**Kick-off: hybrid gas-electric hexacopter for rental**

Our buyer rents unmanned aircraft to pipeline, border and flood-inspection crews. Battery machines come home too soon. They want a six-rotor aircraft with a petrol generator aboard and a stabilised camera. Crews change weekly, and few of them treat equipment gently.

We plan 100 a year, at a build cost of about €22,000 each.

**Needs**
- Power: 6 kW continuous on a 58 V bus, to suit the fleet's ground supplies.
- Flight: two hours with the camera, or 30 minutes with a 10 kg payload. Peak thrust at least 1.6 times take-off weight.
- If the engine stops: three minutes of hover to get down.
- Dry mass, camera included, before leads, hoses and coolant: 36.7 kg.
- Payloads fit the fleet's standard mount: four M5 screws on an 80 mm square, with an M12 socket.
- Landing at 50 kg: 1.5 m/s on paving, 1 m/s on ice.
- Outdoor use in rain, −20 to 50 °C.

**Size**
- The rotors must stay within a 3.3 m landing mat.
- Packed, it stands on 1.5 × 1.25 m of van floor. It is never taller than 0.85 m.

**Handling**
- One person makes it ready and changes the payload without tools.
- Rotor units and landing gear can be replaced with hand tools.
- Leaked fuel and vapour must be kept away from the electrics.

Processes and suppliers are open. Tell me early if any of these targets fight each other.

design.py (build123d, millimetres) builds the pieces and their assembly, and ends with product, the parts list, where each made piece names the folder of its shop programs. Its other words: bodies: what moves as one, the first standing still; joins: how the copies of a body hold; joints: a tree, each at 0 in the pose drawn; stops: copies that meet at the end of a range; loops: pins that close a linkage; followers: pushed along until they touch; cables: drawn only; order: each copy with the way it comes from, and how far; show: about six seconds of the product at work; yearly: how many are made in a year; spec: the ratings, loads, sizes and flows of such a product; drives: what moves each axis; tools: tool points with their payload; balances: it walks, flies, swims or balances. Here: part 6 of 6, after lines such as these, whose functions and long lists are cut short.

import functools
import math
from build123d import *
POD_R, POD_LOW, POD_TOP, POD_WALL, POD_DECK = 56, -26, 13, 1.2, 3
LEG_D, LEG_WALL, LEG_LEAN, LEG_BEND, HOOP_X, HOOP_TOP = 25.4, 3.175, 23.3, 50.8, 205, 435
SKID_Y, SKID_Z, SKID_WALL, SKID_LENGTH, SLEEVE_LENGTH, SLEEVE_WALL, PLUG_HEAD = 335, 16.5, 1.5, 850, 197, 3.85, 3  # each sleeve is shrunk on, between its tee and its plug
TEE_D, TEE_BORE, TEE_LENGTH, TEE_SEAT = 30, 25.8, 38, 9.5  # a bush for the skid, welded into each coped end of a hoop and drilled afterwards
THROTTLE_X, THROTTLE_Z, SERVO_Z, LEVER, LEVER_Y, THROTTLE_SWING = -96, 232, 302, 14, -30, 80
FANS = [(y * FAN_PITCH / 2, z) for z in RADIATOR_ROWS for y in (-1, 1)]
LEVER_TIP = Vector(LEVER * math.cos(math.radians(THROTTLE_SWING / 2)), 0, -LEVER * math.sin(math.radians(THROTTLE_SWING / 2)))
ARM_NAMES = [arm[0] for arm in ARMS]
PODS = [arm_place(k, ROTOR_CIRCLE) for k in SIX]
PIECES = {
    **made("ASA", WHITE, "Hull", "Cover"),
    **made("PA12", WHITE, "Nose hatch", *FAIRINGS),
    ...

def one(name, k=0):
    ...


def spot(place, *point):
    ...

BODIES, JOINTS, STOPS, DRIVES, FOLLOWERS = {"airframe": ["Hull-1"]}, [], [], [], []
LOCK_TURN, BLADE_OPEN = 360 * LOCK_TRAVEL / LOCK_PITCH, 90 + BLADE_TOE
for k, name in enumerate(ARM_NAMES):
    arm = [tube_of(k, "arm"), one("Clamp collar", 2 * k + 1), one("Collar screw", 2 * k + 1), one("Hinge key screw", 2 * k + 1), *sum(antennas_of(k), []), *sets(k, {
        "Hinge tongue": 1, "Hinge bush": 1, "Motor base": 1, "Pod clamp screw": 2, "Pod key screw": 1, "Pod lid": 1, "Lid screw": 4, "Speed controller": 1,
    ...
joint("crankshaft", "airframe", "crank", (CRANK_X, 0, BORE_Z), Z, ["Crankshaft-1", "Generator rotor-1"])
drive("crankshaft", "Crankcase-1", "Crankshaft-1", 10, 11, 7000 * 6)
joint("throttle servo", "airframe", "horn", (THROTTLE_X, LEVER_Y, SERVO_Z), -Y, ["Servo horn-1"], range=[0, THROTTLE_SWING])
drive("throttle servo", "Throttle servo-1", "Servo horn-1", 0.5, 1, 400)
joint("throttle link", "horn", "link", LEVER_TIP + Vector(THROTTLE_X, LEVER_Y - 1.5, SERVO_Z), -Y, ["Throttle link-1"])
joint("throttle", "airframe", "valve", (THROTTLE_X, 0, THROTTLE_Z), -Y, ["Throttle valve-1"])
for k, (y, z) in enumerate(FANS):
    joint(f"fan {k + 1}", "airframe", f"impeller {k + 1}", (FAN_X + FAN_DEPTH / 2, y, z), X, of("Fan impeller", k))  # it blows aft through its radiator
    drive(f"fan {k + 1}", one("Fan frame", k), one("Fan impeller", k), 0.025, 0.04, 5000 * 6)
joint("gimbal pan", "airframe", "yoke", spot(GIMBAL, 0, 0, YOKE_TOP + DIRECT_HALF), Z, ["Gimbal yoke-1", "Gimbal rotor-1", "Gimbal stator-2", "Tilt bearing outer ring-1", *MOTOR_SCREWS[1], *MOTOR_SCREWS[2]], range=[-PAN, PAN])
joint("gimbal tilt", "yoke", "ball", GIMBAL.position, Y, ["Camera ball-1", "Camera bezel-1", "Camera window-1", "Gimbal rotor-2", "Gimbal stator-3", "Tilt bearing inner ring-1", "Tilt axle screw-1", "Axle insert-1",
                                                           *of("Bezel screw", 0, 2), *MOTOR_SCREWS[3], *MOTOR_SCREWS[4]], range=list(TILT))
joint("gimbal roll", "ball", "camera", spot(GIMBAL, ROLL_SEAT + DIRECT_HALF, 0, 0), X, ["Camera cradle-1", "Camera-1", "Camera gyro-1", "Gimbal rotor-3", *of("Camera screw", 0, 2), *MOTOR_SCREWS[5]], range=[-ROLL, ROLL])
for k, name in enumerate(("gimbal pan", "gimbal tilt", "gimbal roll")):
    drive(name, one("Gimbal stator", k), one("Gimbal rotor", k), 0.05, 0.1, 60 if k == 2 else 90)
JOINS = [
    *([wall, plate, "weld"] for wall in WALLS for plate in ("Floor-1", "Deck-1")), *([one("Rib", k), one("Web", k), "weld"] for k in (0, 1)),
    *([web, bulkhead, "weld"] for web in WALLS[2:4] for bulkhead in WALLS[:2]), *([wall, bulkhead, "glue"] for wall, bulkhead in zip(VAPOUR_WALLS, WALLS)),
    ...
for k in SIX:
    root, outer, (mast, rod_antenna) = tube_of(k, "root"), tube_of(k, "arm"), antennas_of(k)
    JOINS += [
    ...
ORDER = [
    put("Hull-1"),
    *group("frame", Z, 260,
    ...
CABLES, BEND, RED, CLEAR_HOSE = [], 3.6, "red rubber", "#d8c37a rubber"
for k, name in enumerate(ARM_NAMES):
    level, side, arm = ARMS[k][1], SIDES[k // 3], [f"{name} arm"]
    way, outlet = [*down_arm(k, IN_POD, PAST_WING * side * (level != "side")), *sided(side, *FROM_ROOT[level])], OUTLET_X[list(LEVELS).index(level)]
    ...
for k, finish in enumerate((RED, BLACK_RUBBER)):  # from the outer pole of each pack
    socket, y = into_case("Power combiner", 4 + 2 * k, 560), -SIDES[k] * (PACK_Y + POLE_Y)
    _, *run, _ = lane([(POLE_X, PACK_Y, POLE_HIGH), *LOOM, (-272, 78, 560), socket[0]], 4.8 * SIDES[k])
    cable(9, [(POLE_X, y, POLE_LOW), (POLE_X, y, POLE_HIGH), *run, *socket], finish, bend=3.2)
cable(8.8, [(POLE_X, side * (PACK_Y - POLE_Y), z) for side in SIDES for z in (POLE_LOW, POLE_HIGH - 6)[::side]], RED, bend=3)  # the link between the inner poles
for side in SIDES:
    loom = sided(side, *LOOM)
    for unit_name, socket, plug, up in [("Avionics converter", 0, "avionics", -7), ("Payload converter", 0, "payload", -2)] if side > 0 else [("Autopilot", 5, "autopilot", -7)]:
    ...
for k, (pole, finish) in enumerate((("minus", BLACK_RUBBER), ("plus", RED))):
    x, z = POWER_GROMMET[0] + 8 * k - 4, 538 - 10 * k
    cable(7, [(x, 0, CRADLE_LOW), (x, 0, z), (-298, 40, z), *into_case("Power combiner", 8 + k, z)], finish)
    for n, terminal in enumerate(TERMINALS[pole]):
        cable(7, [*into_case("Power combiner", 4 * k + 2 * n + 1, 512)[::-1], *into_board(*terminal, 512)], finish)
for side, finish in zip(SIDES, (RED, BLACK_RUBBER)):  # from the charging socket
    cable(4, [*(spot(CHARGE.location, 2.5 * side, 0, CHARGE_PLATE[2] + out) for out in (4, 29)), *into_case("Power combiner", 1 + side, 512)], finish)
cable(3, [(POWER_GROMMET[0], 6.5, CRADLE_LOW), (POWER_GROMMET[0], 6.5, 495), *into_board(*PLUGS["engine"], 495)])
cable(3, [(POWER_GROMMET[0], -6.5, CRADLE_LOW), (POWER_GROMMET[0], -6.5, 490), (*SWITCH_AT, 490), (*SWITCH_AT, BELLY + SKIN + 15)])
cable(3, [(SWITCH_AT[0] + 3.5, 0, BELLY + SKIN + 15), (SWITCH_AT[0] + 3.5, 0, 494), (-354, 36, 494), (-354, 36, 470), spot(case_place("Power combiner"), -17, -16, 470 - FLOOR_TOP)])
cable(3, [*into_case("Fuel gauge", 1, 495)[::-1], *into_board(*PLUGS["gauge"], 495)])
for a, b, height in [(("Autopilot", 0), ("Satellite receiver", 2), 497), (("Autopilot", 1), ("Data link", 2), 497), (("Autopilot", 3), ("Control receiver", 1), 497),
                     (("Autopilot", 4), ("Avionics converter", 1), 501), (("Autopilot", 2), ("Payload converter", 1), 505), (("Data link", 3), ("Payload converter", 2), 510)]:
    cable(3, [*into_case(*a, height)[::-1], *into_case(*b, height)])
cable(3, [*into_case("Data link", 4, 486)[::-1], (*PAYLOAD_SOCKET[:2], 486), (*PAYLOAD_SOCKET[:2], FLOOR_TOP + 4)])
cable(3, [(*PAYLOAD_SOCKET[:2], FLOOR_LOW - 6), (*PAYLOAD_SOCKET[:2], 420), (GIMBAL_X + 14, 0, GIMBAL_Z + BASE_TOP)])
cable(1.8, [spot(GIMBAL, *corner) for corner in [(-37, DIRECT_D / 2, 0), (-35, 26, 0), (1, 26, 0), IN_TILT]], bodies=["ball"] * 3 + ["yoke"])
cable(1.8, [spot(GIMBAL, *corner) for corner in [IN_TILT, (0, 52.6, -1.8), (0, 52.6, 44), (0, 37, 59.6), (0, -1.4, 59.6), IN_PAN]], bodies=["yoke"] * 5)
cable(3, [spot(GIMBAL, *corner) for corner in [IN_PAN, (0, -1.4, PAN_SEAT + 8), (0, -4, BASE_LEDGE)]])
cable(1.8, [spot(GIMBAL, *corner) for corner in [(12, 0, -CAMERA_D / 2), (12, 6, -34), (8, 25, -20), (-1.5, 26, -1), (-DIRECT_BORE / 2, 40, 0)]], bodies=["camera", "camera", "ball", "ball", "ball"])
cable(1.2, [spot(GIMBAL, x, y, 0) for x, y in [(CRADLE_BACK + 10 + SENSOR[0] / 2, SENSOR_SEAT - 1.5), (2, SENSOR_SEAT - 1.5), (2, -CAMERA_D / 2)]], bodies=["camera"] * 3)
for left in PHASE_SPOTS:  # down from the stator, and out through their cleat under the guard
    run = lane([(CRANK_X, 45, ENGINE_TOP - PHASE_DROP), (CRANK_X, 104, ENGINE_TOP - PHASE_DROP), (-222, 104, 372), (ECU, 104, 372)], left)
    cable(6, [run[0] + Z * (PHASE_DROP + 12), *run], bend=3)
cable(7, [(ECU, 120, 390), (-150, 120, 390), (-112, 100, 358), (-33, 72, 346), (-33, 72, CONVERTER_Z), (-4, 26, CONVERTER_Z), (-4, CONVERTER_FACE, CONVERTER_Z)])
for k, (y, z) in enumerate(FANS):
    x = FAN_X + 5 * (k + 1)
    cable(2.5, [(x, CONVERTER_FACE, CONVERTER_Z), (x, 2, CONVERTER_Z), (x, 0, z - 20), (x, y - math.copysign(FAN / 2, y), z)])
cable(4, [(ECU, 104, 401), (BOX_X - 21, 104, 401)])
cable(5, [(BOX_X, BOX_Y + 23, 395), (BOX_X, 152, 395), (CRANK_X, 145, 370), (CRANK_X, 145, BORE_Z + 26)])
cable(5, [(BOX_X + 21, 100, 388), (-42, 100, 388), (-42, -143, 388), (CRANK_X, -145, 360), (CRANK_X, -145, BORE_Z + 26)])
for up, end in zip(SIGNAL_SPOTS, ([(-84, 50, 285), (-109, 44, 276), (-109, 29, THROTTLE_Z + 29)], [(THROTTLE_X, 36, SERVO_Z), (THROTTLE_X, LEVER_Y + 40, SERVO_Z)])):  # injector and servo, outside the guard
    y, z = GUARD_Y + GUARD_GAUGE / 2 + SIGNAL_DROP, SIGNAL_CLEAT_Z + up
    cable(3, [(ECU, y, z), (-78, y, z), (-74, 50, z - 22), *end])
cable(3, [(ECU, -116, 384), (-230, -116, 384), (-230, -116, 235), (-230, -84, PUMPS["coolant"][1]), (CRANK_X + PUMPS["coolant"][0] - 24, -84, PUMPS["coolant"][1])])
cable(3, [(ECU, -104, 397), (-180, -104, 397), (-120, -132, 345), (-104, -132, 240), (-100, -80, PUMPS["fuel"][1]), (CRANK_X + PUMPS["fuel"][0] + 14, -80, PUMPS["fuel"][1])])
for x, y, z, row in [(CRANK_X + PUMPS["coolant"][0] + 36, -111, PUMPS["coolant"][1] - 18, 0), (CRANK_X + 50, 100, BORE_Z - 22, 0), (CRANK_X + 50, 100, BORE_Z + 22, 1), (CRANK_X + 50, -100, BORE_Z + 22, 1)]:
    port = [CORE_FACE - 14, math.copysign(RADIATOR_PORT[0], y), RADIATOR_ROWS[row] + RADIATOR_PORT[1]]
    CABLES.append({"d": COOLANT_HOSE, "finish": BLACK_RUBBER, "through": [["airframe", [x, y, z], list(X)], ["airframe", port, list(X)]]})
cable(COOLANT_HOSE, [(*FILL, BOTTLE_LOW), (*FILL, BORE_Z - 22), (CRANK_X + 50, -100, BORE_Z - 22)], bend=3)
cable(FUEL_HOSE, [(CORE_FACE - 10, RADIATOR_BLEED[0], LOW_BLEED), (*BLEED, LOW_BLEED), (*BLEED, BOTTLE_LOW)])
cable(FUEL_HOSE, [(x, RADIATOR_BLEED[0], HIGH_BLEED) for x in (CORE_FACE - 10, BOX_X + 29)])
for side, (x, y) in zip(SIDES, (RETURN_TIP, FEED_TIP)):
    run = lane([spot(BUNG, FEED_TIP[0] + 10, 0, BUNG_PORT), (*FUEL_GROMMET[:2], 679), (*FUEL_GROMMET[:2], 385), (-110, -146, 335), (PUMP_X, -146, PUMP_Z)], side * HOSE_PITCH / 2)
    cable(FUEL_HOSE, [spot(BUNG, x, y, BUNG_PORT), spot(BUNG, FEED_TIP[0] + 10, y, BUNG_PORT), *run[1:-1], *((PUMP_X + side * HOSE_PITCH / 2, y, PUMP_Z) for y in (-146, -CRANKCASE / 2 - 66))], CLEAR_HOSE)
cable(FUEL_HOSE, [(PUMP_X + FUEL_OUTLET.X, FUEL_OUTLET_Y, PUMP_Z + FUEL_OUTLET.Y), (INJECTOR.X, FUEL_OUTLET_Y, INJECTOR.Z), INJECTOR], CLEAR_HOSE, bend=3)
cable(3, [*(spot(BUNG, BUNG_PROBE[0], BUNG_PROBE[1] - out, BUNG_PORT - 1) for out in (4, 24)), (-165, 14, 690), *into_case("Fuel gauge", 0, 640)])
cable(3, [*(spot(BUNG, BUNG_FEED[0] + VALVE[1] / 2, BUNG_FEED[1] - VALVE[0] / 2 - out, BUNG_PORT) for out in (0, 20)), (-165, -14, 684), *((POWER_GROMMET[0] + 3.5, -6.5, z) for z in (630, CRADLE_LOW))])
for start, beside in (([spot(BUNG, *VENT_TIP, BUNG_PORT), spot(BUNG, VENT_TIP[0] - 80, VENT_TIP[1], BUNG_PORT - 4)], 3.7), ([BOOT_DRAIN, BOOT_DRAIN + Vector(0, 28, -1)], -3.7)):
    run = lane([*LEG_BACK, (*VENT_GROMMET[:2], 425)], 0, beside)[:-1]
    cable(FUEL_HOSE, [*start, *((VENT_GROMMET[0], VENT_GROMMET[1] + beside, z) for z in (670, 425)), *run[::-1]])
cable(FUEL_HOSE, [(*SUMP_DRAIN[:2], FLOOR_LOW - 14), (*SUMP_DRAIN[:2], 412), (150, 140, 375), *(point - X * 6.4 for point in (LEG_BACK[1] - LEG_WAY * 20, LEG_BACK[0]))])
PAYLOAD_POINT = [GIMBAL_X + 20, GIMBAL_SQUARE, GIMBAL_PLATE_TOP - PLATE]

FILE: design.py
product = {
    "name": "Hybrid gas-electric hexacopter drone",
    "yearly": 100,
    "pieces": PIECES,
    "bodies": BODIES,
    "joins": JOINS,
    "joints": JOINTS,
    "stops": STOPS,
    "followers": FOLLOWERS,
    "loops": [{"between": ["link", "valve"], "at": list(LEVER_TIP + Vector(THROTTLE_X, LEVER_Y - 1.5, THROTTLE_Z)), "axis": [0, 1, 0]}],
    "drives": DRIVES,
    # The generator alone hovers 51 kg at 15 C, 49 at 30 C and 47 at 50 C, at sea level, and carries 56 at 8 m/s. With leads, hoses and coolant the aircraft weighs 41.3, the gimbal's 0.7 among them.
    # At 15 C it lifts off at 53 kg, with 0.35 kW from the packs, which would fade out once 2 kg are burnt, but a steady hover reaches the landing reserve after some 16 minutes: the full payload in the gimbal's place and 2.4 kg of fuel, or the gimbal, a full tank of 8.2 kg and 3.5 kg more
    "tools": [{"on": "Gimbal plate-1", "at": PAYLOAD_POINT, "payload_kg": 10}],
    "balances": True,
    "cables": CABLES,
    "order": ORDER,
    "show": [
        {"move": {"right lock": LOCK_TURN, "front right lock": LOCK_TURN}, "seconds": 0.4},
        {"move": {"right fold": 90, "front right fold": 90}, "seconds": 0.7},
        {"move": {"right fold": 0, "front right fold": 0}, "seconds": 0.7},
        {"move": {"right lock": 0, "front right lock": 0}, "seconds": 0.4},
        {"move": {**{f"{name} blade fold {i}": BLADE_OPEN for name in ARM_NAMES for i in (1, 2)}, "throttle servo": 20, "crankshaft": 720}, "seconds": 1},
        *({"move": {**{f"{name} rotor": turn for name in ARM_NAMES}, **{f"fan {k + 1}": 2 * turn for k in range(len(FANS))}, "crankshaft": 720 + 3 * turn,
                    "throttle servo": 60, "gimbal pan": pan, "gimbal tilt": tilt, "gimbal roll": roll}, "seconds": 1.5, "steady": True}
          for turn, pan, tilt, roll in ((1080, -90, 55, 30), (2520, 60, 10, -30)))],
    "spec": {"grams": 36700, "volts": 58, "watts": 6000, "use": "outdoor", "celsius": [-20, 50], "loads": [
        *({"on": one("Motor base", k), "newtons": 160, "way": [0, 0, 1], "at": spot(PODS[k], 0, 0, POD_TOP)} for k in range(3)),  # peak thrust, on an arm of each height
        {"on": "Gimbal plate-1", "newtons": 200, "way": [0, 0, -1], "at": PAYLOAD_POINT},  # the payload at 2 g
        {"on": "Skid tee-1", "newtons": 1100, "way": [0, 0, 1], "at": [HOOP_X, SKID_Y, SKID_Z - TEE_D / 2]},  # one foot's share of a landing at 1 m/s, on ice
        {"on": "Skid tee-2", "newtons": 2060, "way": [0, -0.25, 1], "at": [-HOOP_X, SKID_Y, SKID_Z - TEE_D / 2]},  # and at 1.5 m/s, sliding on paving
        {"on": "Skid-2", "newtons": 1100, "way": [0, 0.25, 1], "at": [SKID_LENGTH / 2 - PLUG_HEAD, -SKID_Y, SKID_Z - LEG_D / 2]}]},  # a tip's share of that landing, nose down
}
